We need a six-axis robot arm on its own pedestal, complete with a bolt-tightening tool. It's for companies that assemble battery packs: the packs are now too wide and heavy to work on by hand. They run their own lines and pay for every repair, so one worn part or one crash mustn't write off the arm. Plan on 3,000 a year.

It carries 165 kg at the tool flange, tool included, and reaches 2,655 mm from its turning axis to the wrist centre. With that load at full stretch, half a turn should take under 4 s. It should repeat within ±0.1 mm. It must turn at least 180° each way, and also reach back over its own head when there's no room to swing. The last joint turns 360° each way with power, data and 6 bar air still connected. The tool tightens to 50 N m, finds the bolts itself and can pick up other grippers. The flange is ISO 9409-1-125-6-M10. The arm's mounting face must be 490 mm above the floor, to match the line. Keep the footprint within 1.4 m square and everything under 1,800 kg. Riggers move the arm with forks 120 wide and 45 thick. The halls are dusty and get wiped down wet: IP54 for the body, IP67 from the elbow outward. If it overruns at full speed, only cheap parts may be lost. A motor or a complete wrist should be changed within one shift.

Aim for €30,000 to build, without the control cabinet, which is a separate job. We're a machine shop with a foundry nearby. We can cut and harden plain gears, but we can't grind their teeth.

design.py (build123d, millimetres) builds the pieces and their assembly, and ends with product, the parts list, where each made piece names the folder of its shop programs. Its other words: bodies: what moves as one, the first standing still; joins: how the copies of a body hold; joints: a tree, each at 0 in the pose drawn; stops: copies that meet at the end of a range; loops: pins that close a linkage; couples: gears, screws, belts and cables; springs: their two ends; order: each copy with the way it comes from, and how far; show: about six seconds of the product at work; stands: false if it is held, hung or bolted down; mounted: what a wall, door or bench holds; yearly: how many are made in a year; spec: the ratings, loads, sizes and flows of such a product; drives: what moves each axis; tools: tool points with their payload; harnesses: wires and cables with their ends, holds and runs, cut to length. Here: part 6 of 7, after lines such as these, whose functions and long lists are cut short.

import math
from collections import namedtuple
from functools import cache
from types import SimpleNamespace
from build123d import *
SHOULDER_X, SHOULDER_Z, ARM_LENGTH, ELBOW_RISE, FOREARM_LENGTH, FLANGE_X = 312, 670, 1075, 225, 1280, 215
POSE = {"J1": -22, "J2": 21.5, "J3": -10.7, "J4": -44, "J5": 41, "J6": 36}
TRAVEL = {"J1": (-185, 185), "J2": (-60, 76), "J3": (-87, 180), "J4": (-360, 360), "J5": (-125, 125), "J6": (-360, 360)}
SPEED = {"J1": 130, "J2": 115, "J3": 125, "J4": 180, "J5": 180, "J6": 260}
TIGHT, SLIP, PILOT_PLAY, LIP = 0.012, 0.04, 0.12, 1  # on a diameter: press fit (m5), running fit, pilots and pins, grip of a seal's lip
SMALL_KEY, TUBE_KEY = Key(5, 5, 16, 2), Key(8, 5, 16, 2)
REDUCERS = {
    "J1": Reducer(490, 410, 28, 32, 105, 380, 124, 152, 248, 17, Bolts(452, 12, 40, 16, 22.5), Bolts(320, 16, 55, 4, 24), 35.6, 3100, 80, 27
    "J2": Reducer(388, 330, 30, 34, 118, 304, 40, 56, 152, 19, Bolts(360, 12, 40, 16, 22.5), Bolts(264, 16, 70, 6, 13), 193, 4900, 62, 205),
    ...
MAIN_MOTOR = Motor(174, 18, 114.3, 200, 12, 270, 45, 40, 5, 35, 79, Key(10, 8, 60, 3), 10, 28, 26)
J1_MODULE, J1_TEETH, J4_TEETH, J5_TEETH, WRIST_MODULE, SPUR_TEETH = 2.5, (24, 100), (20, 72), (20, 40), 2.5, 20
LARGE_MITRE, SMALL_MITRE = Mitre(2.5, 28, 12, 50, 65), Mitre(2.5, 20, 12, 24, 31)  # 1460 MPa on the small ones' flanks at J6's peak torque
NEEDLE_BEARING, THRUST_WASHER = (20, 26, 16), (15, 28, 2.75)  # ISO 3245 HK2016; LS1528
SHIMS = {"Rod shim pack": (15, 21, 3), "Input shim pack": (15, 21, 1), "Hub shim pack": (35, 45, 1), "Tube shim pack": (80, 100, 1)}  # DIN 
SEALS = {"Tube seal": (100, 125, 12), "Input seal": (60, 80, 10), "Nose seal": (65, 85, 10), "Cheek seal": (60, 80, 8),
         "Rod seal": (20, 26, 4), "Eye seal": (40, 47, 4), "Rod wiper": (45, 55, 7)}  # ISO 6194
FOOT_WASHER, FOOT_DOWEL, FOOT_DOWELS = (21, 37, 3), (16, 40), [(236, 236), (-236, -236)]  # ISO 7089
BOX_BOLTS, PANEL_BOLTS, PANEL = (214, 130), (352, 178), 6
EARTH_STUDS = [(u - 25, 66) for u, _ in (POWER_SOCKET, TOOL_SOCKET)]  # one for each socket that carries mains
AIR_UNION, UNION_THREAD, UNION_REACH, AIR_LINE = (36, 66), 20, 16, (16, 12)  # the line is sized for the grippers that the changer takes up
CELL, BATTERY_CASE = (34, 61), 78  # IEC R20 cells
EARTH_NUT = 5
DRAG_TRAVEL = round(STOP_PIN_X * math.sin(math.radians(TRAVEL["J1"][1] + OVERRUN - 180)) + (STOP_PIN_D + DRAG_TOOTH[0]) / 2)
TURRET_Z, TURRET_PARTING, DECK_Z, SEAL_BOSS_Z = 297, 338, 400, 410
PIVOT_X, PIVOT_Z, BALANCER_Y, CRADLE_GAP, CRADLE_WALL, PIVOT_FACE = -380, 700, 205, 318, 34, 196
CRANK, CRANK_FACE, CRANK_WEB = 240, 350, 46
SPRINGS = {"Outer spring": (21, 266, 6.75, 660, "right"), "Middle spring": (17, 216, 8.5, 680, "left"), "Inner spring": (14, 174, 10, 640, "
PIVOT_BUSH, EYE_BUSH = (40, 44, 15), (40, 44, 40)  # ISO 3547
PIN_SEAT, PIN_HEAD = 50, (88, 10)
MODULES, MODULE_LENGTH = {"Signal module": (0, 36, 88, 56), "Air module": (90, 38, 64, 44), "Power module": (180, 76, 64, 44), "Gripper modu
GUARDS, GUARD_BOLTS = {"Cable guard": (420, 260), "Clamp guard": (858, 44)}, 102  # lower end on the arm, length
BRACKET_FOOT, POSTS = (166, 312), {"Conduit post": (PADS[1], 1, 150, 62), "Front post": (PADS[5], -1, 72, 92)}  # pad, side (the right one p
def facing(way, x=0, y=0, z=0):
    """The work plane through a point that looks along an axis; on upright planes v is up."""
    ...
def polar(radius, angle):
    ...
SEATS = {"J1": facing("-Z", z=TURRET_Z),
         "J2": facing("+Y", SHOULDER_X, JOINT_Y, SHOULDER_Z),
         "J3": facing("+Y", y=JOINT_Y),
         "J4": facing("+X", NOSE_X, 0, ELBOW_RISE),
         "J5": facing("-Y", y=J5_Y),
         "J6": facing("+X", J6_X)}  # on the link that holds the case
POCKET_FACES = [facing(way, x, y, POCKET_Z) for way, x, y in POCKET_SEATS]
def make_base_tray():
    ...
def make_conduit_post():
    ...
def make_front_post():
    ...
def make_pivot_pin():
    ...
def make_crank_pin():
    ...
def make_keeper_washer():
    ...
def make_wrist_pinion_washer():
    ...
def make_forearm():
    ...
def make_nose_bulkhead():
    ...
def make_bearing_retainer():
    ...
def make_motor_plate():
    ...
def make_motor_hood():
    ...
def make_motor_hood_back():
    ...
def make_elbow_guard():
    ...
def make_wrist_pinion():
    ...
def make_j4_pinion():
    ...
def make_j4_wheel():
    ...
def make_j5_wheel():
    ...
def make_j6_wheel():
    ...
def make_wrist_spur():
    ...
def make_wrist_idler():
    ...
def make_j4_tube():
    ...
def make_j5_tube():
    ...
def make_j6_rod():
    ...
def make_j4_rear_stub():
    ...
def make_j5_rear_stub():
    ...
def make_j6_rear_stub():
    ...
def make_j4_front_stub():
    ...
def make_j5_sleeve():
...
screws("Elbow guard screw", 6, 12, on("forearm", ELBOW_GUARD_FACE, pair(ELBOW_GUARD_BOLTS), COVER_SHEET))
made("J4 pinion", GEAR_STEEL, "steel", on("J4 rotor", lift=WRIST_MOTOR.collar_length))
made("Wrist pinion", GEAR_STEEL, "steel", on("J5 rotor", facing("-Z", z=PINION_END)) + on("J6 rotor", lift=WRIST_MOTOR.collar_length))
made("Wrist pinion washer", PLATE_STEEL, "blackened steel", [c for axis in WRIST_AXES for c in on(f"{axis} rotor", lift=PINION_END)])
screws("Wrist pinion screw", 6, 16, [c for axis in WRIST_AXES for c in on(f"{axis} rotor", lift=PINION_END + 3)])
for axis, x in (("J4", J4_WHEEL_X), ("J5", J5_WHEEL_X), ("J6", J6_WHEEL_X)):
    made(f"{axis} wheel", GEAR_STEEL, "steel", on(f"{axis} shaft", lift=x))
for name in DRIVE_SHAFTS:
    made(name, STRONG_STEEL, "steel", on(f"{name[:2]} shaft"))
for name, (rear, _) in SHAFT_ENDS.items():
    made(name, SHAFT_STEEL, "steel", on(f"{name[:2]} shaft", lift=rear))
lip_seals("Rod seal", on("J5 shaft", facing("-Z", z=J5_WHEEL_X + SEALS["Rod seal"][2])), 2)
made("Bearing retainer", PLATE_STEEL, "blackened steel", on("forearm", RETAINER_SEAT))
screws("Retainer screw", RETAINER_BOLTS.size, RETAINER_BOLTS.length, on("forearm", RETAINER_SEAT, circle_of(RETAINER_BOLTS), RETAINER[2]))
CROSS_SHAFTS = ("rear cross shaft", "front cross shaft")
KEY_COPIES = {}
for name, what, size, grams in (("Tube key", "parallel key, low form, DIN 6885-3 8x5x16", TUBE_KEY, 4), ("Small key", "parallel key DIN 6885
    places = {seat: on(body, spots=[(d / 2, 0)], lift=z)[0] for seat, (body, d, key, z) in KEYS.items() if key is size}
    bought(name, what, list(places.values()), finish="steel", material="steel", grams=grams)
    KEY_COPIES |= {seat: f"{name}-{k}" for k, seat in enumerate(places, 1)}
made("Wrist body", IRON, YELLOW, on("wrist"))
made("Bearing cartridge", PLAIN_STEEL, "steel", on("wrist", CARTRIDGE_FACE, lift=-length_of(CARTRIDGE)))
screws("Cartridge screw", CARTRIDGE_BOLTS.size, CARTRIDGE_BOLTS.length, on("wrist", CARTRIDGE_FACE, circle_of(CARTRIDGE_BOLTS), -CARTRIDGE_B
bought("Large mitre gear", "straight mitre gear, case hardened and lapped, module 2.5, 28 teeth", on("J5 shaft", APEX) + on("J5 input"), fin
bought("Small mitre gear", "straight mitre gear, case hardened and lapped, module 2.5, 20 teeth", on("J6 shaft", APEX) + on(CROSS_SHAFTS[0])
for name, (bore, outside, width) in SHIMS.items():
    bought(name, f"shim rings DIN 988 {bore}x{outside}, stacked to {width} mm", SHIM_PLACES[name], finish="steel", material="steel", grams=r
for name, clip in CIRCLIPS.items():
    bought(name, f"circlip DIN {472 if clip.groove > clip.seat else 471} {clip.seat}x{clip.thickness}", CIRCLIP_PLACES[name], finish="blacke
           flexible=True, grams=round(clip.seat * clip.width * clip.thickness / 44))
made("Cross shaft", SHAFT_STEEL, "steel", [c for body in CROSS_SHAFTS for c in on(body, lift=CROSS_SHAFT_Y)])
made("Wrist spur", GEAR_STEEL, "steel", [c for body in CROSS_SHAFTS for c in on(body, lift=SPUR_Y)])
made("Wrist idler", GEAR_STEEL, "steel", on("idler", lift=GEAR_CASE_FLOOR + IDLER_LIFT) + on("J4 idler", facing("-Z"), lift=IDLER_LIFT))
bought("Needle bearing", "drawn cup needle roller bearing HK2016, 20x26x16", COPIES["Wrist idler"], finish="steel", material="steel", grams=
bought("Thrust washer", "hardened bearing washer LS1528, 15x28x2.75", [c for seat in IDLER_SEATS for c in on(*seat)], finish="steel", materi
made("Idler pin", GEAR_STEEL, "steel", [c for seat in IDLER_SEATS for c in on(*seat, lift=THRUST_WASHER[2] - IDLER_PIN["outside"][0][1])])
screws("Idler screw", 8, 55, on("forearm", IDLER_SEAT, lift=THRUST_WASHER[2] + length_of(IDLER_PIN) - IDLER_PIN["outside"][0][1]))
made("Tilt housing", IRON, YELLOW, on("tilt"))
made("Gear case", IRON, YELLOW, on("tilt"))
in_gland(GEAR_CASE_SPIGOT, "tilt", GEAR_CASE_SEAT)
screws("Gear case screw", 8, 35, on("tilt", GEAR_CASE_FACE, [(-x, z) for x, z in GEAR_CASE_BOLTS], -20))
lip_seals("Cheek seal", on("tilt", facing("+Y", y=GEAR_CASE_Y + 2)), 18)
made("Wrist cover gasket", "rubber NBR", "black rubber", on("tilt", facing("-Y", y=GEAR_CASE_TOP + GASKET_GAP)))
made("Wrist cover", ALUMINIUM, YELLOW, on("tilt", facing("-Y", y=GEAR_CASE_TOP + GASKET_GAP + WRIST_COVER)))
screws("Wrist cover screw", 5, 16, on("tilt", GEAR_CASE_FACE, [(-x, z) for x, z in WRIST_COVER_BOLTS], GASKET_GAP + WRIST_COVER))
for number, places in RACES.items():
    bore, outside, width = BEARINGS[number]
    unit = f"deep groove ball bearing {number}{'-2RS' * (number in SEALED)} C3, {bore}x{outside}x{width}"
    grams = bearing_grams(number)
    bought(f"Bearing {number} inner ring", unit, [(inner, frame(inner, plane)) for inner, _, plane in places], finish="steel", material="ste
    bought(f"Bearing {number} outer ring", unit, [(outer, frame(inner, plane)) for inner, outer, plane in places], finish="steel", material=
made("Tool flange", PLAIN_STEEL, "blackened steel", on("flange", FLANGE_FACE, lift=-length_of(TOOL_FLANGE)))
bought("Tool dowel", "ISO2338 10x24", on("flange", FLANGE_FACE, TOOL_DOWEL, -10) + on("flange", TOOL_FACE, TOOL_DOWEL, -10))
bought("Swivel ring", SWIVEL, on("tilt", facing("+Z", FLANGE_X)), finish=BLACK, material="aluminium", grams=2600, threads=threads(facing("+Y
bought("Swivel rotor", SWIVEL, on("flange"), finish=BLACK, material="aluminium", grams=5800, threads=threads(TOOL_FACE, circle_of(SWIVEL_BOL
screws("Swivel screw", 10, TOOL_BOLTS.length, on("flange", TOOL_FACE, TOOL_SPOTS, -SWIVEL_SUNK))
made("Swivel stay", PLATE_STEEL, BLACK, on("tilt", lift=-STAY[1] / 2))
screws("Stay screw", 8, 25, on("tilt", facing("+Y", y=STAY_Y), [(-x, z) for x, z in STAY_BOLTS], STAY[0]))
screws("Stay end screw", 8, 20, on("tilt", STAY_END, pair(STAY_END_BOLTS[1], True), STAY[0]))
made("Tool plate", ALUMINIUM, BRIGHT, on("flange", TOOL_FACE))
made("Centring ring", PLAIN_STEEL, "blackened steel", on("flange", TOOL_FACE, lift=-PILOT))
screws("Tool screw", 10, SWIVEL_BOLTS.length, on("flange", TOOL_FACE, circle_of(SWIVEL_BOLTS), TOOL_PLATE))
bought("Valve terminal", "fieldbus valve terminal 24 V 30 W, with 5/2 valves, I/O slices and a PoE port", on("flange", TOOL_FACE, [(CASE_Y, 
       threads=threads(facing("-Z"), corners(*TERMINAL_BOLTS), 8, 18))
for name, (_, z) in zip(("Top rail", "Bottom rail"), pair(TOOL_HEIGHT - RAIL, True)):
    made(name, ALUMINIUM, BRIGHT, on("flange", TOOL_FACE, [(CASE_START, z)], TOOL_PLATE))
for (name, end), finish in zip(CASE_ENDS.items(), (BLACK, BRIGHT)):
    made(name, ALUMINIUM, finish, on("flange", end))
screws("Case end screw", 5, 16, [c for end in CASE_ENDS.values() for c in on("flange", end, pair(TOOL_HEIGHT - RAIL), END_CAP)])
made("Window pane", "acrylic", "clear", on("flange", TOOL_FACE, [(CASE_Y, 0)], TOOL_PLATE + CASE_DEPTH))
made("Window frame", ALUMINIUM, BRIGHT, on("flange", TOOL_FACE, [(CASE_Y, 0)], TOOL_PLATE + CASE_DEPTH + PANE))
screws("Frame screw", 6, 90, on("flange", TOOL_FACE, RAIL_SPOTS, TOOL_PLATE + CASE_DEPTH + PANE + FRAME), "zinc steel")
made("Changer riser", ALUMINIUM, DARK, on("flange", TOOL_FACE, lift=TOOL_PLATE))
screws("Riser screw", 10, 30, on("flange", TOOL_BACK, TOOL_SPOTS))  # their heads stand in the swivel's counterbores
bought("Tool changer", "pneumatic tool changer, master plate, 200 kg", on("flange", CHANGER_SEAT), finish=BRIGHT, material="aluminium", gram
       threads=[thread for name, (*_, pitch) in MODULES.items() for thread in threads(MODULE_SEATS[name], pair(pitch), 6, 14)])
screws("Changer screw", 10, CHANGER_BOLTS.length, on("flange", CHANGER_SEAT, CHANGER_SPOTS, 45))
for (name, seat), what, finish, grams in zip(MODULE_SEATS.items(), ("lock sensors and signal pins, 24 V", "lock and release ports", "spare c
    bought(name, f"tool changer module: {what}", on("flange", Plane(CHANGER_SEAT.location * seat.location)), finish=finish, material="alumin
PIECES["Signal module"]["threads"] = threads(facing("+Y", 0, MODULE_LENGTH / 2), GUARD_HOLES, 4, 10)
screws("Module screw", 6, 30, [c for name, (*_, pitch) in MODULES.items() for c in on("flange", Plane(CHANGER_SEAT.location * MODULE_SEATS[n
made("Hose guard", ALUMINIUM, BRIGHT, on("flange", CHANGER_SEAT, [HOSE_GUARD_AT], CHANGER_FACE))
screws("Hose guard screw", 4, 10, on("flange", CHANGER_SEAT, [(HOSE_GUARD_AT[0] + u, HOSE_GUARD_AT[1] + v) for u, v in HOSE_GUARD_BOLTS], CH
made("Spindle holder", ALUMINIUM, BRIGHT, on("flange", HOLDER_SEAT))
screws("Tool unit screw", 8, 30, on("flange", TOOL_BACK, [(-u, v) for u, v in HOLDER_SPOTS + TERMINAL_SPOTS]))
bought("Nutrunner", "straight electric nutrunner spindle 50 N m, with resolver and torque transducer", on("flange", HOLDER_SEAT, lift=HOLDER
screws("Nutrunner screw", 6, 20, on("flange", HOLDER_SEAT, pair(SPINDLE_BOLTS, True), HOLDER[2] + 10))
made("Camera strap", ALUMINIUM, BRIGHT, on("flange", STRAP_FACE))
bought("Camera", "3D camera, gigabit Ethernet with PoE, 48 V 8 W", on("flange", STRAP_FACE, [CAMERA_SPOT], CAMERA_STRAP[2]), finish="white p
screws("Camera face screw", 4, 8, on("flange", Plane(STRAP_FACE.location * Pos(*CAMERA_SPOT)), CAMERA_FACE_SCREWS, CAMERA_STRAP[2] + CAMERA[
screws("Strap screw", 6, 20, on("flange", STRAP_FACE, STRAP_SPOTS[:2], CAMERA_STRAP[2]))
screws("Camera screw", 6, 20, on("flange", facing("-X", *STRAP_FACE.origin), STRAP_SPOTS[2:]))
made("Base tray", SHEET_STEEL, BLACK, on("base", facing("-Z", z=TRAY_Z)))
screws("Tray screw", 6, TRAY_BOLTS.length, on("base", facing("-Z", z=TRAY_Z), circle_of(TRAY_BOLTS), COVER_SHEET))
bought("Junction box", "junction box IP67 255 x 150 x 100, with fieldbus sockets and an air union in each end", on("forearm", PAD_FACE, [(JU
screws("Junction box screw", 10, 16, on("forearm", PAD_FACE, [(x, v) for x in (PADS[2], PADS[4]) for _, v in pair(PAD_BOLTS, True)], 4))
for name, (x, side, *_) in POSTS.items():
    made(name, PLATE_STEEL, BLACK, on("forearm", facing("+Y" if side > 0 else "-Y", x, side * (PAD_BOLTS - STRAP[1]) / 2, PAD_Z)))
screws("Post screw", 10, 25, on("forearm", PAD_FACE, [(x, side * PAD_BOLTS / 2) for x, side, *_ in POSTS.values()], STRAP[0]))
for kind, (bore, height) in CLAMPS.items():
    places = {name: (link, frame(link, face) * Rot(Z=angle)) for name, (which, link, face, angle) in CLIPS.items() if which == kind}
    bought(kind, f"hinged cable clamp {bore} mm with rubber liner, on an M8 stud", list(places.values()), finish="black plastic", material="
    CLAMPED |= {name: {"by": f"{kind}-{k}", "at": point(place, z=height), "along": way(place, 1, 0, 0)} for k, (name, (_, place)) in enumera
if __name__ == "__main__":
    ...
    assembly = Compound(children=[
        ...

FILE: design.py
        *fitted("Spring disc washer", make_ring(*FOOT_WASHER)),  # Spring disc washer
        *screwed("Spring disc screw"),  # Spring disc screw
        *fitted("Outer spring", make_outer_spring()),  # Outer spring
        *fitted("Middle spring", make_middle_spring()),  # Middle spring
        *fitted("Inner spring", make_inner_spring()),  # Inner spring
        *fitted("Pivot bush", make_bush(*PIVOT_BUSH)),  # Pivot bush
        *fitted("Eye bush", make_bush(*EYE_BUSH, fed=True)),  # Eye bush
        *fitted("Eye seal", make_seal(*SEALS["Eye seal"])),  # Eye seal
        *fitted("Grease nipple", make_nipple()),  # Grease nipple
        *fitted("Pivot pin", make_pivot_pin()),  # Pivot pin
        *screwed("Pivot pin screw"),  # Pivot pin screw
        *fitted("Crank pin", make_crank_pin()),  # Crank pin
        *screwed("Crank pin screw"),  # Crank pin screw
        *fitted("Keeper washer", make_keeper_washer()),  # Keeper washer
        *screwed("Keeper screw"),  # Keeper screw
        *fitted("Forearm", make_forearm()),  # Forearm
        *screwed("Blanking screw"),  # Blanking screw
        *fitted("Nose bulkhead", make_nose_bulkhead()),  # Nose bulkhead
        *fitted("Nose seal", make_seal(*SEALS["Nose seal"])),  # Nose seal
        *fitted("Motor plate", make_motor_plate()),  # Motor plate
        *screwed("Motor plate screw"),  # Motor plate screw
        *fitted("Seal sleeve", make_seal_sleeve()),  # Seal sleeve
        *fitted("Motor hood", make_motor_hood()),  # Motor hood
        *fitted("Motor hood back", make_motor_hood_back()),  # Motor hood back
        *screwed("Hood screw"),  # Hood screw
        *fitted("Elbow guard", make_elbow_guard()),  # Elbow guard
        *screwed("Elbow guard screw"),  # Elbow guard screw
        *fitted("J4 pinion", make_j4_pinion()),  # J4 pinion
        *fitted("Wrist pinion", make_wrist_pinion()),  # Wrist pinion
        *fitted("Wrist pinion washer", make_wrist_pinion_washer()),  # Wrist pinion washer
        *screwed("Wrist pinion screw"),  # Wrist pinion screw
        *fitted("J4 wheel", make_j4_wheel()),  # J4 wheel
        *fitted("J5 wheel", make_j5_wheel()),  # J5 wheel
        *fitted("J6 wheel", make_j6_wheel()),  # J6 wheel
        *fitted("J4 tube", make_j4_tube()),  # J4 tube
        *fitted("J5 tube", make_j5_tube()),  # J5 tube
        *fitted("J6 rod", make_j6_rod()),  # J6 rod
        *fitted("J4 rear stub", make_j4_rear_stub()),  # J4 rear stub
        *fitted("J4 front stub", make_j4_front_stub()),  # J4 front stub
        *fitted("J5 rear stub", make_j5_rear_stub()),  # J5 rear stub
        *fitted("J5 sleeve", make_j5_sleeve()),  # J5 sleeve
        *fitted("J6 rear stub", make_j6_rear_stub()),  # J6 rear stub
        *fitted("J6 sleeve", make_j6_sleeve()),  # J6 sleeve
        *fitted("J5 quill", make_j5_quill()),  # J5 quill
        *fitted("J6 spindle", make_j6_spindle()),  # J6 spindle
        *fitted("Rod seal", make_seal(*SEALS["Rod seal"])),  # Rod seal
        *fitted("Bearing retainer", make_bearing_retainer()),  # Bearing retainer
        *screwed("Retainer screw"),  # Retainer screw
        *fitted("Tube key", make_key(TUBE_KEY)),  # Tube key
        *fitted("Small key", make_key(SMALL_KEY)),  # Small key
        *fitted("Wrist body", make_wrist_body()),  # Wrist body
        *fitted("Bearing cartridge", make_bearing_cartridge()),  # Bearing cartridge
        *screwed("Cartridge screw"),  # Cartridge screw
        *fitted("Large mitre gear", make_mitre(LARGE_MITRE)),  # Large mitre gear
        *fitted("Small mitre gear", make_mitre(SMALL_MITRE)),  # Small mitre gear
        *fitted("Rod shim pack", make_shim(*SHIMS["Rod shim pack"])),  # Rod shim pack
        *fitted("Input shim pack", make_shim(*SHIMS["Input shim pack"])),  # Input shim pack
        *fitted("Tube shim pack", make_shim(*SHIMS["Tube shim pack"])),  # Tube shim pack
        *fitted("Hub shim pack", make_shim(*SHIMS["Hub shim pack"])),  # Hub shim pack
        *fitted("Cross shaft circlip", make_circlip("Cross shaft circlip")),  # Cross shaft circlip
        *fitted("Wheel circlip", make_circlip("Wheel circlip")),  # Wheel circlip
        *fitted("Quill circlip", make_circlip("Quill circlip")),  # Quill circlip
        *fitted("Hub circlip", make_circlip("Hub circlip")),  # Hub circlip
        *fitted("Cross shaft", make_cross_shaft()),  # Cross shaft
        *fitted("Wrist spur", make_wrist_spur()),  # Wrist spur
        *fitted("Wrist idler", make_wrist_idler()),  # Wrist idler
        *fitted("Needle bearing", make_ring(NEEDLE_BEARING[0] + SLIP, *NEEDLE_BEARING[1:])),  # Needle bearing
        *fitted("Thrust washer", make_shim(*THRUST_WASHER)),  # Thrust washer
        *fitted("Idler pin", make_idler_pin()),  # Idler pin
        *screwed("Idler screw"),  # Idler screw
        *fitted("Tilt housing", make_tilt_housing()),  # Tilt housing
        *fitted("Gear case", make_gear_case()),  # Gear case
        *screwed("Gear case screw"),  # Gear case screw
        *fitted("Cheek seal", make_seal(*SEALS["Cheek seal"])),  # Cheek seal
        *fitted("Wrist cover gasket", make_wrist_cover_gasket()),  # Wrist cover gasket
        *fitted("Wrist cover", make_wrist_cover()),  # Wrist cover
        *screwed("Wrist cover screw"),  # Wrist cover screw
        *fitted("Bearing 6824 inner ring", make_inner_ring("6824")),  # Bearing 6824 inner ring
        *fitted("Bearing 6824 outer ring", make_outer_ring("6824")),  # Bearing 6824 outer ring
        *fitted("Bearing 6013 inner ring", make_inner_ring("6013")),  # Bearing 6013 inner ring
        *fitted("Bearing 6013 outer ring", make_outer_ring("6013")),  # Bearing 6013 outer ring
        *fitted("Bearing 6007 inner ring", make_inner_ring("6007")),  # Bearing 6007 inner ring
        *fitted("Bearing 6007 outer ring", make_outer_ring("6007")),  # Bearing 6007 outer ring
        *fitted("Bearing 6907 inner ring", make_inner_ring("6907")),  # Bearing 6907 inner ring
        *fitted("Bearing 6907 outer ring", make_outer_ring("6907")),  # Bearing 6907 outer ring
        *fitted("Bearing 6803 inner ring", make_inner_ring("6803")),  # Bearing 6803 inner ring
        *fitted("Bearing 6803 outer ring", make_outer_ring("6803")),  # Bearing 6803 outer ring
        *fitted("Bearing 6202 inner ring", make_inner_ring("6202")),  # Bearing 6202 inner ring
        *fitted("Bearing 6202 outer ring", make_outer_ring("6202")),  # Bearing 6202 outer ring
        *fitted("Bearing 6812 inner ring", make_inner_ring("6812")),  # Bearing 6812 inner ring
        *fitted("Bearing 6812 outer ring", make_outer_ring("6812")),  # Bearing 6812 outer ring
        *fitted("Bearing 6002 inner ring", make_inner_ring("6002")),  # Bearing 6002 inner ring
        *fitted("Bearing 6002 outer ring", make_outer_ring("6002")),  # Bearing 6002 outer ring
        *fitted("Tool flange", make_tool_flange()),  # Tool flange
        *fitted("Tool dowel", make_pin(10, 24)),  # Tool dowel
        *fitted("Swivel ring", make_swivel_ring()),  # Swivel ring
        *fitted("Swivel rotor", make_swivel_rotor()),  # Swivel rotor
        *screwed("Swivel screw"),  # Swivel screw
        *fitted("Swivel stay", make_swivel_stay()),  # Swivel stay
        *screwed("Stay screw"),  # Stay screw
        *screwed("Stay end screw"),  # Stay end screw
        *fitted("Tool plate", make_tool_plate()),  # Tool plate
        *fitted("Centring ring", make_centring_ring()),  # Centring ring
        *screwed("Tool screw"),  # Tool screw
        *fitted("Valve terminal", make_valve_terminal()),  # Valve terminal
        *fitted("Top rail", make_top_rail()),  # Top rail
        *fitted("Bottom rail", make_bottom_rail()),  # Bottom rail
        *fitted("Outer case end", make_outer_case_end()),  # Outer case end
        *fitted("Inner case end", make_inner_case_end()),  # Inner case end
        *screwed("Case end screw"),  # Case end screw
        *fitted("Window pane", make_window_pane()),  # Window pane
        *fitted("Window frame", make_window_frame()),  # Window frame
        *screwed("Frame screw"),  # Frame screw
        *fitted("Changer riser", make_changer_riser()),  # Changer riser
        *screwed("Riser screw"),  # Riser screw
        *fitted("Tool changer", make_tool_changer()),  # Tool changer
        *screwed("Changer screw"),  # Changer screw
        *fitted("Signal module", make_module("Signal module")),  # Signal module
        *fitted("Air module", make_module("Air module")),  # Air module
        *fitted("Power module", make_module("Power module")),  # Power module
        *fitted("Gripper module", make_module("Gripper module")),  # Gripper module
        *screwed("Module screw"),  # Module screw
        *fitted("Hose guard", make_hose_guard()),  # Hose guard
        *screwed("Hose guard screw"),  # Hose guard screw
        *fitted("Spindle holder", make_spindle_holder()),  # Spindle holder
        *screwed("Tool unit screw"),  # Tool unit screw
        *fitted("Nutrunner", make_nutrunner()),  # Nutrunner
        *screwed("Nutrunner screw"),  # Nutrunner screw
        *fitted("Camera strap", make_camera_strap()),  # Camera strap
        *fitted("Camera", make_camera()),  # Camera
        *screwed("Camera face screw"),  # Camera face screw
        *screwed("Strap screw"),  # Strap screw
        *screwed("Camera screw"),  # Camera screw
        *fitted("Base tray", make_base_tray()),  # Base tray
        *screwed("Tray screw"),  # Tray screw
        *fitted("Junction box", make_junction_box()),  # Junction box
        *screwed("Junction box screw"),  # Junction box screw
        *fitted("Conduit post", make_conduit_post()),  # Conduit post
        *fitted("Front post", make_front_post()),  # Front post
        *screwed("Post screw"),  # Post screw
        *fitted("Trunk clamp", make_clamp("Trunk clamp")),  # Trunk clamp
        *fitted("Sleeve clamp", make_clamp("Sleeve clamp")),  # Sleeve clamp
        *fitted("Loop clamp", make_clamp("Loop clamp")),  # Loop clamp
        *fitted("Conduit clamp", make_clamp("Conduit clamp")),  # Conduit clamp
        *fitted("Tall conduit clamp", make_clamp("Tall conduit clamp")),  # Tall conduit clamp
        *fitted("Branch clamp", make_clamp("Branch clamp")),  # Branch clamp
        *fitted("Motor clamp", make_clamp("Motor clamp")),  # Motor clamp
        *fitted("Lead clamp", make_clamp("Lead clamp")),  # Lead clamp
    ])

# ================================================================ joints
def every(*names):
    return [f"{name}-{k + 1}" for name in names for k in range(len(COPIES[name]))]


def some(name, *numbers):
    return [f"{name}-{k}" for k in numbers]


def place_of(copy):
    name, _, number = copy.rpartition("-")
    return COPIES[name][int(number) - 1][1]


def hinge(name, parent, child, place, **more):
    return {"name": name, "type": "hinge", "on": parent, "moves": child, "at": point(place), "axis": way(place), **more}


CHAIN = ["base", "turret", "lower arm", "forearm", "wrist", "tilt", "flange"]
AXES = {axis: frame(LINKS[axis][0], SEATS[axis]) for axis in REDUCERS} | {"J1": frame("base", facing("+Z", z=TURRET_Z))}
# shaft: the link that bears it, what it follows, turns for each turn of that, and the two pieces that mesh
TRAINS = {"J1 input": ("turret", "J1", REDUCERS["J1"].ratio, "J1 input gear-1", "J1 crankshaft-1"),
          "J1 rotor": ("turret", "J1 input", -J1_TEETH[1] / J1_TEETH[0], "J1 pinion-1", "Centre gear-1"),
          "J2 rotor": ("turret", "J2", REDUCERS["J2"].ratio, "J2 input gear-1", "J2 crankshaft-1"),
          "J3 rotor": ("forearm", "J3", REDUCERS["J3"].ratio, "J3 input gear-1", "J3 crankshaft-1"),
          "J4 shaft": ("forearm", "J4", REDUCERS["J4"].ratio, "J4 input gear-1", "J4 crankshaft-1"),
          "J4 idler": ("forearm", "J4 shaft", -J4_TEETH[1] / SPUR_TEETH, "Wrist idler-2", "J4 wheel-1"),
          "J4 rotor": ("forearm", "J4 idler", -SPUR_TEETH / J4_TEETH[0], "J4 pinion-1", "Wrist idler-2"),
          "J5 input": ("wrist", "J5", REDUCERS["J5"].ratio, "J5 input gear-1", "J5 crankshaft-1"),
          "J5 shaft": ("forearm", "J5 input", 1, "Large mitre gear-1", "Large mitre gear-2"),
          "J5 rotor": ("forearm", "J5 shaft", -J5_TEETH[1] / J5_TEETH[0], "Wrist pinion-1", "J5 wheel-1"),
          "J6 input": ("tilt", "J6", REDUCERS["J6"].ratio, "J6 input gear-1", "J6 crankshaft-1"),
          "front cross shaft": ("tilt", "J6 input", -1, "Small mitre gear-3", "Small mitre gear-4"),
          "idler": ("tilt", "front cross shaft", -1, "Wrist idler-1", "Wrist spur-2"),
          "rear cross shaft": ("tilt", "idler", -1, "Wrist spur-1", "Wrist idler-1"),
          "J6 shaft": ("forearm", "rear cross shaft", 1, "Small mitre gear-1", "Small mitre gear-2"),
          "J6 rotor": ("forearm", "J6 shaft", -J5_TEETH[1] / J5_TEETH[0], "Wrist pinion-2", "J6 wheel-1")}
# The rear cross shaft runs in the wrist body, on the J5 axis; its turns are counted from the tilt housing, whose gears it drives.
AXES["J3"] *= Rot(X=180)
STROKE = [round((Vector(SHOULDER_X - PIVOT_X, SHOULDER_Z - PIVOT_Z) + Vector(polar(CRANK, 180 - angle))).length - CRANK_REACH.length) for angle in (2.5, TRAVEL["J2"][1])]
JOINTS = [*[hinge(axis, *CHAIN[k:k + 2], AXES[axis], range=[end - POSE[axis] for end in TRAVEL[axis]]) for k, axis in enumerate(REDUCERS)],
          hinge("balancer swing", "turret", "barrel", frame("barrel", facing("-Y"))),
          {**hinge("balancer stroke", "barrel", "rod", frame("barrel", BARREL_MOUTH), range=[STROKE[0] - 1, STROKE[1] + 1]), "type": "slide"},
          {**hinge("drag dog", "base", "drag dog", frame("drag dog", facing("+Y")), range=[-DRAG_TRAVEL, DRAG_TRAVEL]), "type": "slide"},
          *[hinge(shaft, link, shaft, Location(place_of(piece).position, FRAMES[shaft].orientation)) for shaft, (link, _, _, piece, _) in TRAINS.items()]]
COUPLES = [{"follows": shaft, "drive": drive, "ratio": ratio, "between": pieces, **({"unit": True} if drive in REDUCERS else {})} for shaft, (_, drive, ratio, *pieces) in TRAINS.items()]
MOTOR_COPIES = {axis: ("Main" if k < 3 else "Wrist", k % 3 + 1) for k, axis in enumerate(MOTORS)}
# The ratings are the reducers'. With 165 kg at the flange, the balancer leaves J2 at most 4.7 kN m at any lean.
DRIVES = [{"joint": axis, "by": [f"{size} stator-{k}", f"{size} rotor-{k}"], "rated": REDUCERS[axis].rated, "peak": 2.5 * REDUCERS[axis].rated, "speed": SPEED[axis], "brake": True,
           **({"with": "J4"} if axis == "J5" else {"with": "J5"} if axis == "J6" else {})} for axis, (size, k) in MOTOR_COPIES.items()]

# ================================================================ joins
# bearing, copy: the shaft that its inner ring is pressed on, and the seat of its outer ring
BEARING_FITS = {("6824", 1): ("J1 input gear-1", "Turret-1"), ("6013", 1): ("J4 wheel-1", "Forearm-1"), ("6007", 1): ("J5 rear stub-1", "J4 wheel-1"),
                ("6002", 1): ("J6 rear stub-1", "Motor plate-1"), ("6803", 1): ("J6 spindle-1", "J5 quill-1"), ("6812", 1): ("Wrist body-1", "Gear case-1"),
                ("6907", 1): ("J5 quill-1", "Bearing cartridge-1"), ("6907", 2): ("J5 quill-1", "Bearing cartridge-1"), ("6202", 1): ("J6 spindle-1", "Large mitre gear-1"),
                ("6202", 2): ("Cross shaft-1", "Wrist body-1"), ("6202", 3): ("Cross shaft-1", "Wrist body-1"),
                ("6202", 4): ("Cross shaft-2", "Gear case-1"), ("6202", 5): ("Cross shaft-2", "Gear case-1")}


def rings(number, k=1):
    return [f"Bearing {number} inner ring-{k}", f"Bearing {number} outer ring-{k}"]


WALLS = every("Pedestal side", "Pedestal end")
TUBE_ENDS = {"J4 tube": ("J4 rear stub", "J4 front stub"), "J5 tube": ("J5 rear stub", "J5 sleeve"), "J6 rod": ("J6 rear stub", "J6 sleeve")}
OUTER_RINGS = {bearing: (rings(*bearing)[1], seat) for bearing, (_, seat) in BEARING_FITS.items()}
FLOATING = ("6002", 1)
# Shoulders, circlips and the retainer take the bearings' thrust; medium-strength retaining compound only stops the outer rings creeping.
BONDED = [*[fit for bearing, fit in OUTER_RINGS.items() if bearing != FLOATING], ("Nose bulkhead-1", "Forearm-1"), *zip(every("Seal sleeve"), every("Wrist rotor")),
          *zip(every("Elbow buffer"), every("Cup cap")), *[(tube, "Dog rod-1") for tube in every("Crush tube")], *[(liner, "Cable tube-1") for liner in every("Tube liner")],
          ("Motor plate-1", "Forearm-1")]  # anaerobic flange sealant on the bare faces, which close metal to metal
PRESSED = [*[(rings(*bearing)[0], shaft) for bearing, (shaft, _) in BEARING_FITS.items()], ("J1 input inner ring-1", "J1 input gear-1"),
           ("Stop dog-1", "Lower arm-1"), *zip(every("Cup cap"), every("Crush cup")), *[(bush, "Drag dog-1") for bush in every("Dog bush")],
           *[(dowel, "Pedestal top-1") for dowel in every("Foot dowel")], ("Stop pin-1", "Turret-1"), ("Centring ring-1", "Tool plate-1"),
           ("Rod seal-1", "J5 rear stub-1"), ("Rod wiper-1", "Rod guide-1"), *[(seal, "Rod eye-1") for seal in every("Eye seal")],
           *zip(every("Clocking pin"), ("Base-1", "Lower arm-1", "Lower arm-1", "Wrist body-1", "Tilt housing-1", "Tool flange-1", "Forearm-1")), ("Dowel-1", "Forearm-1"),
           ("Tool dowel-1", "Tool flange-1"), ("Tool dowel-2", "Tool plate-1"), ("Nose seal-1", "Nose bulkhead-1"),
           ("Tube seal-1", "Turret-1"), ("Input seal-1", "Turret-1"), ("Input seal-2", "Forearm-1"), ("Cheek seal-1", "Gear case-1"),
           *[(seal, "Motor plate-1") for seal in some("Input seal", 3, 4, 5)], *[(bush, "Balancer barrel-1") for bush in every("Pivot bush")], ("Eye bush-1", "Rod eye-1"),
           *[(f"{axis} wheel-1", f"{axis} rear stub-1") for axis in WRIST_AXES], ("Wrist spur-1", "Cross shaft-1"), ("Wrist spur-2", "Cross shaft-2"),
           *zip(every("Large mitre gear"), ("J5 quill-1", "J5 input gear-1")), *zip(every("Small mitre gear"), ("J6 spindle-1", "Cross shaft-1", "Cross shaft-2", "J6 input gear-1")),
           ("Idler pin-1", "Gear case-1"), ("Idler pin-2", "Forearm-1")]
WELDED = [*[(wall, plate) for wall in WALLS for plate in ("Floor plate-1", "Pedestal top-1")], *[(side, end) for side in WALLS[:2] for end in WALLS[2:]], ("Lower bracket-1", "Bracket foot-1"),  # MAG fillet welds
          *zip(every("Motor cover"), every("Motor cover end")), ("Motor hood-1", "Motor hood back-1"),  # TIG corner welds
          *[(f"{name}-1", f"{end}-1") for name, ends in TUBE_ENDS.items() for end in ends]]  # orbital TIG welds, dressed flush
JOINS = [*[[*fit, "press"] for fit in PRESSED], *[[*seam, "weld"] for seam in WELDED], *[[*seat, "glue"] for seat in BONDED],
         *[[clip, "Dog rod-1", "snap"] for clip in every("Dog rod circlip")]]


# ================================================================ order of assembly
def put(copies, travel, sense=1, like=None):
    """A step that brings copies in along their own Z axis, or along that of another copy."""
    copies = [copies] if isinstance(copies, str) else copies
    return {"put": copies, "from": way(place_of(like or copies[0]), z=sense), "travel": travel}


def slide(copies, body, *moves):
    """A step of one or more moves, given from the place outward in a body's frame."""
    return {"put": [copies] if isinstance(copies, str) else copies, "path": [way(FRAMES[body], *move) for move in moves]}


def drive(name, *numbers):
    """Steps that turn screws in, one for each direction."""
    steps = {}
    for copy in some(name, *numbers) or every(name):
        steps.setdefault(tuple(round(v, 3) for v in way(place_of(copy))), []).append(copy)
    return [put(copies, int(PIECES[name]["bought"].rpartition("x")[2]) + 2 if "ISO" in PIECES[name]["bought"] else 14) for copies in steps.values()]


def group(name, *steps):
    return {"group": name, "steps": list(steps)}


def first(*copies):
    return {"put": list(copies)}


def keyed(seat):
    return {"put": [KEY_COPIES[seat]], "from": way(place_of(KEY_COPIES[seat]), 1, 0, 0), "travel": 10}


def o_ring(bore, k=1):
    return put(f"O-ring {bore}-{k}", 10)


def reducer_unit(axis):
    return every(*[f"{axis} {part}" for part in ("reducer case", "reducer carrier", "cycloid disc", "crankshaft", "main bearing", "output seal", "input gear", "input bearing", "input inner ring", "input outer ring") if f"{axis} {part}" in COPIES])


def motor_unit(axis):
    size, k = MOTOR_COPIES[axis]
    return [f"{size} {part}-{k}" for part in ("stator", "rotor", "brake", "encoder board", "encoder cap")] + some(f"{size} motor bearing", 2 * k - 1, 2 * k)


def motor_screws(axis):
    size, k = MOTOR_COPIES[axis]
    return drive(f"{size} motor screw", *range(4 * k - 3, 4 * k + 1))


ORDER = [
    # pedestal
    first("Floor plate-1"), slide(WALLS[:2], "base", (0, 0, 50)), slide(WALLS[2:], "base", (0, 0, 460)), put("Pedestal top-1", 50), *[put(anchor, 40) for anchor in every("Anchor")],
    # J1, built upside down
    group("J1 reducer", first(*reducer_unit("J1")), put("Centre gear-1", 60), *drive("Centre gear screw"), put(rings("6824"), 30)),
    group("drag dog", first("Drag dog-1"), *[put(bush, 30) for bush in every("Dog bush")]),
    group("base", first("Base-1"), put("Clocking pin-1", 20, -1), put("@drag dog", 80, like="Base-1"), put(every("Crush tube"), 80, like="Base-1"), put("Dog rod-1", 440), *[put(clip, 15) for clip in every("Dog rod circlip")], o_ring(275)),

    group("turret", first("Turret-1"), put("Stop pin-1", 100), put("Tube seal-1", 120), o_ring(410), put("@J1 reducer", 120, like="J1 reducer case-1"), *drive("J1 case screw"),
          put("@base", 100, -1, "Base-1"), *drive("J1 carrier screw"), o_ring(100), put("Cable tube-1", 430, -1), *drive("Cable tube screw"), put("Tube liner-1", 40), put("Tube liner-2", 40),
          put("Base tray-1", 30), *drive("Tray screw")),
    put(every("Foot dowel"), 30), put("@turret", 100, like="Base-1"), *[put(part, 67) for part in every("Foot washer", "Foot screw")],
    group("J1 motor", first(*motor_unit("J1")), put("J1 pinion-1", 90), put("Pinion washer-1", 30), *drive("Pinion screw")),
    o_ring(114), put("@J1 motor", 450, like="Turret-1"), *motor_screws("J1"), put(["Sleeve clamp-1", "Conduit clamp-1"], 500),
    *[group(f"cup {k}", first(f"Crush cup-{k}"), put(f"Cup cap-{k}", 10), put(f"Elbow buffer-{k}", 10)) for k in (1, 2)],
    group("lower arm", first("Lower arm-1"), put(some("Clocking pin", 2, 3), 20, -1), put("Stop dog-1", 100), *[put(f"@cup {k}", 40, like="Stop dog-1") for k in (1, 2)], *drive("Cup screw")),
    put("Input seal-1", 30, -1), o_ring(330), put(reducer_unit("J2"), 200), *drive("J2 case screw"), put(motor_unit("J2"), 100, -1), *motor_screws("J2"),
    put("Input gear screw-1", 250), *drive("Buffer"), put("O-ring 205-1", 10, -1), put("@lower arm", 200, like="J2 reducer case-1"), *drive("J2 carrier screw"),
    # wrist
    group("spindle", first("J6 spindle-1"), put(rings("6202"), 40, -1), put("Rod shim pack-1", 40, -1), keyed("J6 spindle")),
    group("cartridge", first("J5 quill-1"), put(rings("6907", 1), 60), put("Quill circlip-1", 50), put("Bearing cartridge-1", 240, -1), put(rings("6907", 2), 50, -1), keyed("J5 quill"),
          put("@spindle", 320, like="J6 spindle-1"), put(rings("6803"), 60, -1), put("Large mitre gear-1", 70, -1), put("Small mitre gear-1", 30, -1)),
    *[group(shaft, first(f"Cross shaft-{k}"), put(rings("6202", 2 * k), 40, -1), put(rings("6202", 2 * k + 1), 40),
            put(f"Rod shim pack-{k + 1}", 30, -1), keyed(f"{shaft} mitre"), keyed(f"{shaft} spur"))
      for k, shaft in enumerate(CROSS_SHAFTS, 1)],
    group("J5 reducer", first(*reducer_unit("J5")), put("Hub shim pack-1", 40, -1), keyed("J5 input"), put("Large mitre gear-2", 40, -1)),
    group("J6 reducer", first(*reducer_unit("J6")), put("Input shim pack-1", 30, -1), keyed("J6 input"), put("Small mitre gear-4", 30, -1)),
    group("tool flange", first("Tool flange-1"), put("Tool dowel-1", 20), put("Clocking pin-6", 20, -1)),
    group("tilt", first("Tilt housing-1"), put("Clocking pin-5", 40, -1), o_ring(60), o_ring(56), o_ring(148), put("@J6 reducer", 70, like="J6 reducer case-1"), *drive("J6 case screw"),
          put("O-ring 60-2", 10, -1), put("@tool flange", 30, like="Tool flange-1"), *drive("J6 carrier screw")),
    *[group(name, first(f"Wrist idler-{k}"), put(f"Needle bearing-{k}", 20), put(f"Idler pin-{k}", 40), put(f"Thrust washer-{k}", 20, -1)) for k, name in enumerate(("idler", "J4 idler"), 1)],
    group("gear case", first("Gear case-1"), put(rings("6812"), 40, -1), put("Cheek seal-1", 30, -1), put("@front cross shaft", 100, like="Cross shaft-2"), put("Cross shaft circlip-2", 40),
          put("Small mitre gear-3", 30, -1), put("Wrist spur-2", 30), put("@idler", 40, like="Wrist idler-1")),
    group("wrist", first("Wrist body-1"), put("Clocking pin-4", 20, -1), put("@rear cross shaft", 80, like="Cross shaft-1"), put("Cross shaft circlip-1", 40), put("Small mitre gear-2", 140, -1),
          put("Tube shim pack-1", 60), put("@cartridge", 320, like="Bearing cartridge-1"), *drive("Cartridge screw"), o_ring(130), o_ring(170),
          put("@J5 reducer", 90, like="J5 reducer case-1"), *drive("J5 case screw"), slide("@tilt", "tilt", (0, -25, 0), (260, 0, 0)), *drive("J5 carrier screw"),
          put("@gear case", 100, like="Cross shaft-1"), *drive("Gear case screw"), put("Wrist spur-1", 30), put("Wrist cover gasket-1", 20, -1), put("Wrist cover-1", 20, -1), *drive("Wrist cover screw")),
    # forearm; the long shafts are nested, and get their wheels, on the bench
    *[group(name, first(f"{name}-1"), put(f"{rear}-1", 20, -1), put(f"{front}-1", 20)) for name, (rear, front) in TUBE_ENDS.items()],
    group("J4 wheel", first(*rings("6013")), put("Bearing retainer-1", 10), put("J4 wheel-1", 50, -1), put("Hub circlip-1", 20)),
    group("long shafts", first("@J4 tube"), keyed("J4 rear stub"), put("@J4 wheel", 50, -1, "J4 wheel-1"),
          put("@J5 tube", 1000, like="J5 tube-1"), put(rings("6007"), 50, -1), put("Wheel circlip-1", 40), keyed("J5 rear stub"), put("J5 wheel-1", 40, -1), put("Rod seal-1", 20),
          put("@J6 rod", 1100, like="J6 rod-1"), keyed("J6 rear stub"), put("J6 wheel-1", 50, -1), put(rings("6002"), 20, -1)),
    *[group(f"{axis} motor", first(*motor_unit(axis)), put(f"Seal sleeve-{k}", 60), put(pinion, 40, like=f"Seal sleeve-{k}"), put(f"Wrist pinion washer-{k}", 40), *drive("Wrist pinion screw", k))
      for k, (axis, pinion) in enumerate(zip(WRIST_AXES, every("J4 pinion", "Wrist pinion")), 1)],
    group("forearm", first("Forearm-1"), put("Input seal-2", 150, -1), o_ring(300), put(reducer_unit("J3"), 150), *drive("J3 case screw"),
          put("Nose bulkhead-1", 70), put("Nose seal-1", 70), o_ring(196), put(reducer_unit("J4"), 90), *drive("J4 case screw"),
          put("@long shafts", 1100, -1, "J4 tube-1"), *drive("Retainer screw"), put("Dowel-1", 20), put("Clocking pin-7", 20, -1), put("@J4 idler", 90, like="Wrist idler-2"), *drive("Idler screw"),
          put("Motor plate-1", 30), *drive("Motor plate screw"), put(some("Input seal", 3, 4, 5), 20, -1),
          *[step for axis in ("J5", "J6", "J4") for step in (put(f"@{axis} motor", 300, like="Motor plate-1"), *motor_screws(axis))],
          put(motor_unit("J3"), 250, -1), *motor_screws("J3"), put("Input gear screw-2", 180)),
    o_ring(205, 2), put("@forearm", 120, -1, "J3 reducer case-1"), *drive("J3 carrier screw"), put("@wrist", 120, like="J4 tube-1"), *[put(screw, 37) for screw in every("J4 carrier screw")],
    # balancer: closed in a press with its disc on the ledge, pinned with its rod free, and only then drawn up by the disc's screw
    group("rod", first("Rod eye-1"), put("Eye bush-1", 60), *[put(seal, 10) for seal in every("Eye seal")], put("Rod stud-1", 40, -1), put("Balancer rod-1", 40, -1)),
    group("balancer", first("Balancer barrel-1"), put("Pivot bush-1", 30), put("Pivot bush-2", 30), put("Spring disc-1", 500), put(every(*SPRINGS), 520),
          put("Spring seat-1", 100, -1), put("Balancer front plate-1", 100), *drive("Front plate screw"), put("Rod guide-1", 160), *drive("Guide screw"), put("Rod wiper-1", 50),
          put("@rod", 500, like="Balancer rod-1"), o_ring(PIN_SEAT), o_ring(PIN_SEAT, 2), *drive("Grease nipple", 3, 4)),
    slide("@balancer", "barrel", (-60, 0, 0), (-200, 0, 400)), put("Pivot pin-1", 70), put("Pivot pin-2", 70), *drive("Pivot pin screw"), *drive("Grease nipple", 1, 2),
    put("Crank pin-1", 200), *drive("Crank pin screw"), put("Keeper washer-1", 20), *drive("Keeper screw"),
    put("Spring disc washer-1", 80), put("Spring disc screw-1", 140), put("Balancer lid-1", 20), *drive("Balancer lid screw"),
    # swivel and tool
    put(every("Swivel ring", "Swivel rotor"), 60, like="Tool plate-1"), *drive("Swivel screw"), slide("Swivel stay-1", "tilt", (0, 6, 0), (-30, 0, 0), (0, 100, 0)), *drive("Stay screw"), *drive("Stay end screw"),
    group("camera", first("Camera strap-1"), put("Camera-1", 20), *drive("Camera screw"), *drive("Camera face screw")),
    group("tool", first("Tool plate-1"), put("Centring ring-1", 40, -1), put("Tool dowel-2", 30, -1), put("Changer riser-1", 20), *drive("Riser screw"),
          put("Valve terminal-1", 20), put("Spindle holder-1", 10, like="Tool plate-1"), *drive("Tool unit screw"),
          slide("Top rail-1", "flange", (0, 0, 30)), slide("Bottom rail-1", "flange", (0, 0, -30)), put("Window pane-1", 20), put("Window frame-1", 20), *drive("Frame screw"),
          put("Outer case end-1", 10), put("Inner case end-1", 10, like="Tool plate-1"), *drive("Case end screw"),
          put("Nutrunner-1", 470), *drive("Nutrunner screw"), slide("@camera", "flange", (3, 0, 0), (0, 0, -60)), *drive("Strap screw")),
    put("@tool", 80, like="Tool plate-1"), *drive("Tool screw"),
    group("changer", first("Tool changer-1"), *[put(f"{name}-1", 30) for name in MODULES], *drive("Module screw"), put("Hose guard-1", 10), *drive("Hose guard screw")),
    put("@changer", 30, like="Tool changer-1"), *drive("Changer screw"),
    # fittings, then the harnesses, then the covers
    *[put(pocket, 20) for pocket in every("Fork pocket")],
    *[slide(some("Pocket screw", *range(4 * k + 1, 4 * k + 5)), "turret", tuple(face.z_dir * 40), (100, 0, 0)) for k, face in enumerate(POCKET_FACES)],
    put("Rating plate-1", 10, like="Rating plate screw-1"), *drive("Rating plate screw"), *drive("Grease plug"), *drive("Blanking screw"), *drive("Arm screw"),
    group("bracket", first("Bracket foot-1"), put("Lower bracket-1", 20, like="Bracket foot-1")), put("@bracket", 20, like="Bracket foot-1"),
    put("Upper bracket-1", 20, like="Bracket foot-1"), *drive("Long bracket screw"), *drive("Bracket screw"),
    put("Junction box-1", 20), *drive("Junction box screw"), put(every(*POSTS), 20, like="Junction box-1"), *drive("Post screw"),
    slide("Trunk clamp-1", "base", (0, 0, 12), (-80, 0, 0)), *drive("Sleeve clamp", 2, 3, 4, 5), *drive("Loop clamp"), *drive("Conduit clamp", 2, 3, 4, 5, 6),
    *drive("Tall conduit clamp"), *drive("Branch clamp"), *drive("Motor clamp"), *drive("Lead clamp"),
    put("Connector box-1", 30), *drive("Box screw"),
    group("panel", first("Connector panel-1"), *drive("Earth stud"), put("Air union-1", 30), put(every("Panel socket", "Battery box"), 70), *drive("Socket screw")),
    put("@panel", 60, like="Connector panel-1"), *drive("Panel screw"),
    put(every("Cell"), 70), put("Battery lid-1", 10), *drive("Battery lid screw"),
    put(every(*GUARDS), 80, like="Bracket foot-1"), *drive("Guard screw"), put("Elbow guard-1", 15, like="Elbow guard screw-1"), *drive("Elbow guard screw"),
    *[step for k, (link, _) in enumerate(COVERED, 1) for step in (group(f"cover {k}", first(f"Motor cover-{k}"), put(f"Motor cover end-{k}", 10, -1)), slide(f"@cover {k}", link, (2, 0, 2), (0, -340, 0)))],
    *drive("Motor cover screw"),
    group("hood", first("Motor hood-1"), put("Motor hood back-1", 10)), put("@hood", 260, like="Motor hood-1"), *drive("Hood screw"),
]


# ================================================================ wiring
# The controller stands in a cabinet of its own; its stop chain drops the amplifiers' contactor and with it the brakes.
#   400 V three-phase   servo amplifiers     7 to 14 A each          Panel socket-1, one screened power cable to each motor
#   90 V DC             brake output         0.4 A each              the same cables, cores 5 and 6
#   5 V DC              encoder interface    0.2 A each              Panel socket-2, three screened pairs to each encoder
#   6 V DC              four D cells         encoder memory          fused, spliced to the same cables, cores 5 and 6
#   24 V DC, fieldbus   tool I/O             1.5 A                   Panel socket-3, junction box, grey wrist loop, swivel, valve terminal; from there a lead to the changer's sensors
#   48 V DC, Ethernet   valve terminal, PoE  0.2 A                   a ready-made X-coded lead to the camera
#   230 V three-phase   nutrunner amplifier  6 A                     Panel socket-3, a screened cable in the black conduit, swivel, nutrunner
#   resolver, torque    nutrunner amplifier  0.05 A                  the same way, five pairs in a screened cable of their own
#   air, 6 bar          shop main            tool changer            Air union, junction box, grey wrist loop, swivel, valve terminal, lock, release and gripper hoses
#   protective earth    cabinet              a core to each motor    the frame contacts of Panel socket-1 and -3 mate first and are wired to the panel's studs; the nutrunner's core starts at that of -3
# A heavy-duty socket has 40 pins; 41 and 42 are the two terminals of its frame contact, and carry nothing but earth.
def led(body, *points):
    return [point(FRAMES[body], *p) for p in points]


def end(copy, by, mouth, **more):
    place = place_of(copy) * mouth.location
    return {"on": copy, "by": by, "at": point(place), "out": way(place), **more}


def port(name, k, by, **more):
    return end(f"{name}-1", by, PORTS[name][k][0], **more)


def cable(kind, start, finish, cores, first_pin=1, prefix="", earth=None):
    pins = [earth if earth and net == "PE" else first_pin + k for k, (net, *_) in enumerate(cores)]
    return {"kind": kind, "from": start, "to": finish, "cores": [[prefix * (pin != earth) + net, str(pin), str(k), colour, amps] for k, (pin, (net, colour, amps)) in enumerate(zip(pins, cores), 1)]}


def hose(size, start="from", finish="to"):
    return {"kind": "black PU hose {}x{}".format(*size), "d": size[0], "from": start, "to": finish}


def patch_lead(kind, d, amps):
    return {"kind": kind, "d": d, "amps": amps, "from": "from", "to": "to"}


def phases(amps):
    return [("U", "brown", amps), ("V", "black", amps), ("W", "grey", amps), ("PE", "green-yellow", 0)]


MOTOR_CORES = {"J1": (10, 2.5), "J2": (14, 4), "J3": (14, 4), "J4": (7, 1.5), "J5": (7, 1.5), "J6": (7, 1.5)}  # amps without end at full load, mm2
BRAKE = [("brake+", "white", 0.4), ("brake-", "blue", 0.4)]
ENCODER = [("+5V", "red", 0.2), ("0V", "black", 0.2), ("data+", "white", 0.02), ("data-", "brown", 0.02), ("+6V", "pink", 0.01), ("0VB", "grey", 0.01)]
FIELDBUS = [("+24V", "red", 1.5), ("GND", "blue", 1.5), ("TX+", "yellow", 0.02), ("TX-", "orange", 0.02), ("RX+", "white", 0.02), ("RX-", "green", 0.02)]
FEEDBACK = [(net + pole, colour, 0.05) for net, colours in (("REF", ("white", "brown")), ("SIN", ("green", "yellow")), ("COS", ("grey", "pink")), ("bridge", ("red", "blue")), ("torque", ("black", "violet")))
            for pole, colour in zip("+-", colours)]
SIGNAL_CABLE, BUS_CABLE = "3x2x0.25 screened twisted-pair robot cable", "3x2x0.5 screened twisted-pair robot cable"
HEAVY_DUTY, FRAME_CONTACT, EARTHED = "heavy-duty 42", (41, 42), ("power", "supply")
INSERT, HOOD_MOUTH = facing("-Z", z=-18), facing("+Z", z=28)
PLUG_EXITS = {"J1": (0, 1, 0), "J2": (0, 0, -1), "J3": (0, 0, 1)}  # angled plugs, in the link's frame

ENDS = {**{name: {**end(f"Panel socket-{k}", HEAVY_DUTY, INSERT, amps=16, keyed="coding pins"), "on": "Connector panel-1", "drawn": f"Panel socket-{k}"} for k, name in enumerate(("power", "signal", "supply"), 1)},
        "air in": end("Air union-1", "fitting", facing("-Z", z=-PANEL - UNION_REACH)),
        **{f"{name} earth": {"on": stud, "by": "ring M6", "at": point(place_of(stud), z=EARTH_NUT), "out": way(FRAMES["base"], 0, -1, 0), "row": way(place_of(stud))} for name, stud in zip(EARTHED, every("Earth stud"))},
        "battery": end("Battery box-1", "lead", facing("-Z", z=8 - CELL[1])),
        **{pole: {"by": "splice", "at": point(FRAMES["base"], -420, -50, z), "along": way(FRAMES["base"], 0, 1, 0)} for pole, z in (("plus", 150), ("minus", 132))},
        "junction": port("Junction box", 0, "M12 8"), "air": port("Junction box", 1, "fitting"),
        "spindle": port("Swivel ring", 0, "M17 4"), "feedback": port("Swivel ring", 1, "M12 12")}
FEEDBACK_CABLE, SPINDLE_CABLE = "5x2x0.14 screened twisted-pair robot cable", "4x1.5 screened robot cable"
CABLES = [cable(BUS_CABLE, "supply", "junction", FIELDBUS), cable(FEEDBACK_CABLE, "supply", "feedback", FEEDBACK, 11, "spindle "),
          cable(SPINDLE_CABLE, "supply", "spindle", phases(6), 37, "spindle ", FRAME_CONTACT[1]), hose(AIR_LINE, "air in", "air")]
WIRES = [*[["PE", f"{name}.{FRAME_CONTACT[0]}", f"{name} earth.1", "4 mm2 green-yellow flex"] for name in EARTHED],
         ["+6V", "battery.1", "plus.1", "AWG22 red", 0.06], ["0VB", "battery.2", "minus.1", "AWG22 black", 0.06]]
for k, (axis, (motor, link, _)) in enumerate(MOTORS.items()):
    stator, main = "{} stator-{}".format(*MOTOR_COPIES[axis]), motor is MAIN_MOTOR
    more = {"keyed": f"coding and sleeve {axis}", **({"exit": way(FRAMES[link], *PLUG_EXITS[axis])} if main else {})}
    for name, by, mouth in zip(("power", "encoder"), ("M23 6" if main else "M17 6", "M12 8"), sockets(motor)):
        ENDS[f"{axis} {name}"] = end(stator, by, mouth, **more)
    CABLES += [cable(f"6x{MOTOR_CORES[axis][1]} screened robot cable", "power", f"{axis} power", phases(MOTOR_CORES[axis][0]) + BRAKE, 6 * k + 1, f"{axis} "),
               cable(SIGNAL_CABLE, "signal", f"{axis} encoder", [(f"{axis} {net}", *rest) for net, *rest in ENCODER[:4]] + ENCODER[4:], 6 * k + 1)]
    WIRES += [["+6V", "plus.1", f"signal.{6 * k + 5}", "AWG26 red", 0.01], ["0VB", "minus.1", f"signal.{6 * k + 6}", "AWG26 black", 0.01]]

SLEEVE, LOOP_SLEEVE, CONDUIT = "grey sleeve 56", "grey sleeve 50", "conduit 29"
J1_LOOP = [(-215, 60, 60), (-130, 205, 40), (60, 235, 35), (215, 110, 35), (190, -30, 35), (70, -20, 50), (12, 18, 170)]
TOOL_LOOP = [(-215, 45, 85), (-120, 170, 85), (50, 200, 80), (180, 90, 80), (160, -50, 80), (50, -60, 80), (-15, 0, 170)]
RUNS = [
    # connector box; the tails reach the panel while it is held off
    {"via": ["power", 255, "base"], "cover": "ties"}, {"via": ["signal", 255, "base"], "cover": "ties"}, ["supply", 300, "base"], ["air in", 310, "base"],
    *[[name, 235, *led("base", (-430, -u - 35, 150), (-470, -u - 50, 191), (-510, -u - 35, 191)), f"{name} earth"] for name, (u, _) in zip(EARTHED, EARTH_STUDS)],
    ["battery", 120, "cells"], ["cells", 45, "plus"], ["cells", 45, "minus"], ["cells", 95, "signal"],
    # up the hollow J1 axis; the cables first lie half round it on the base's tray, in loops that open and close as J1 turns
    {"via": ["base", 1420, *led("base", *[(x, -y, z) for x, y, z in J1_LOOP]), *led("turret", (18, -12, 400)), "horn"], "cover": "braid"},
    {"via": ["base", 1480, *led("base", *J1_LOOP), *led("turret", (15, 15, 420), (30, 70, 500), (58, 130, 455)), "deck"], "cover": "braid"},
    {"via": ["base", 1420, *led("base", *TOOL_LOOP), *led("turret", (-22, 15, 420), (-20, 70, 495), (-6, 135, 455)), "deck dress"], "cover": "braid"},
    *[["horn", length, *led("turret", (60, 0, z), (135, -50, z + 20)), f"J1 {name}"] for name, z, length in (("power", 632, 300), ("encoder", 668, 350))],
    ["horn", 260, *led("turret", (45, 0, 590), (100, -28, 610), (150, -30, 570)), "J2 motor"],
    *[["J2 motor", length, *led("turret", (160, -80, 440), (165, y + 50, 470), (170, y, 560)), f"J2 {name}"] for name, y, length in (("power", -270, 460), ("encoder", -306, 500))],
    # round the back of J2, up the arm and round J3
    {"via": ["deck", 665, *led("turret", (115, 320, 450)), *led("lower arm", (-103, 402, -170), (-100, 402, 25)), "strap", 292, "arm 1", 221, "arm 2", 221, "arm 3",
             900, *led("lower arm", (-40, 410, 1080), (50, 400, 1220)), *led("forearm", (110, 200, 330)), "elbow"], "cover": SLEEVE},
    # elbow
    {"via": ["elbow", 400, *led("forearm", (125, -65, 400), (70, -20, 410), (60, 80, 370)), "left"], "cover": "ties"},
    ["elbow", 275, *led("forearm", (110, -90, 365)), "right"],
    ["elbow", 315, *led("forearm", (130, -95, 345), (60, -140, 295)), "J3 motor"],
    ["elbow", 170, *led("forearm", (180, -66, 392)), "junction"], ["elbow", 265, *led("forearm", (170, -85, 400), (230, -85, 415)), "air"],
    *[[side, length, f"{axis} {name}"] for side, axis in (("left", "J4"), ("left", "J5"), ("right", "J6")) for name, length in (("power", 165), ("encoder", 170))],
    *[["J3 motor", length, *led("forearm", (-70, y + 20, 150), (-130, y, 100)), f"J3 {name}"] for name, y, length in (("power", -200, 285), ("encoder", -236, 310))],
    # dress pack; it crosses the side of the motor hood, and hangs in a loop to the swivel's stay
    {"via": ["deck dress", 700, *led("turret", (76, 350, 425), (120, 470, 500), (200, 490, 680)), "lower bracket", 592, "upper bracket",
             1120, *led("lower arm", (-70, 450, 1000), (-90, 400, 1220)), *led("forearm", (-160, 190, 440)), "crown", 336, "post", 403, "front post",
             1720, *led("forearm", (800, 110, 400), (950, 250, 187), (1110, 370, -14), (1260, 370, -80)), "stay"], "cover": CONDUIT},
    *[["stay", length, *led("tilt", (60, y, 45)), name] for name, y, length in (("spindle", 145, 230), ("feedback", 138, 240))],
]
FORWARD, LEFT, RIGHT = (way(FRAMES["flange"], *step) for step in ((1, 0, 0), (0, 1, 0), (0, -1, 0)))
# on the tool: both ends, length, the way that it is led, cable
TOOL_LEADS = {
    "Spindle lead": (port("Swivel rotor", 0, "M17 4", exit=FORWARD), port("Nutrunner", 0, "M17 4", exit=LEFT), 195, [(150, -70, 130)], cable(SPINDLE_CABLE, "from", "to", phases(6), prefix="tool ")),
    "Feedback lead": (port("Swivel rotor", 1, "M12 12", exit=FORWARD), port("Nutrunner", 1, "M12 12", exit=LEFT), 135, [(130, -105, 112)], cable(FEEDBACK_CABLE, "from", "to", FEEDBACK, prefix="tool ")),
    "Bus lead": (port("Swivel rotor", 2, "M12 8", keyed="A-coded"), port("Valve terminal", 0, "M12 8", keyed="A-coded"), 230, [(100, 175, 200)], cable(SIGNAL_CABLE, "from", "to", FIELDBUS, prefix="tool ")),
    "Supply hose": (port("Swivel rotor", 3, "fitting"), port("Valve terminal", 1, "fitting"), 300, [(105, 135, 200)], hose((10, 7))),
    "Lock hose": (port("Valve terminal", 2, "fitting"), port("Air module", 0, "fitting"), 280, [(185, 165, 185), (235, 115, 140)], hose((6, 4))),
    "Release hose": (port("Valve terminal", 3, "fitting"), port("Air module", 1, "fitting"), 230, [(165, 140, 175), (205, 100, 130)], hose((6, 4))),
    "Gripper close hose": (port("Valve terminal", 6, "fitting"), port("Gripper module", 0, "fitting"), 280, [(185, 165, -185), (235, 115, -140)], hose((6, 4))),
    "Gripper open hose": (port("Valve terminal", 7, "fitting"), port("Gripper module", 1, "fitting"), 230, [(165, 140, -175), (205, 100, -130)], hose((6, 4))),
    "Sensor lead": (port("Valve terminal", 4, "M12 4", keyed="four pins"), port("Signal module", 0, "M12 4", keyed="four pins"), 200, [(185, 128, 195)], patch_lead("ready-made sensor cable", 5, 0.1)),
    "Camera lead": (port("Valve terminal", 5, "M12 8", keyed="X-coded", exit=RIGHT), port("Camera", 0, "M12 8", keyed="X-coded", exit=LEFT), 250, [(150, 20, -165)], patch_lead("Cat6", 6, 0.2)),
}
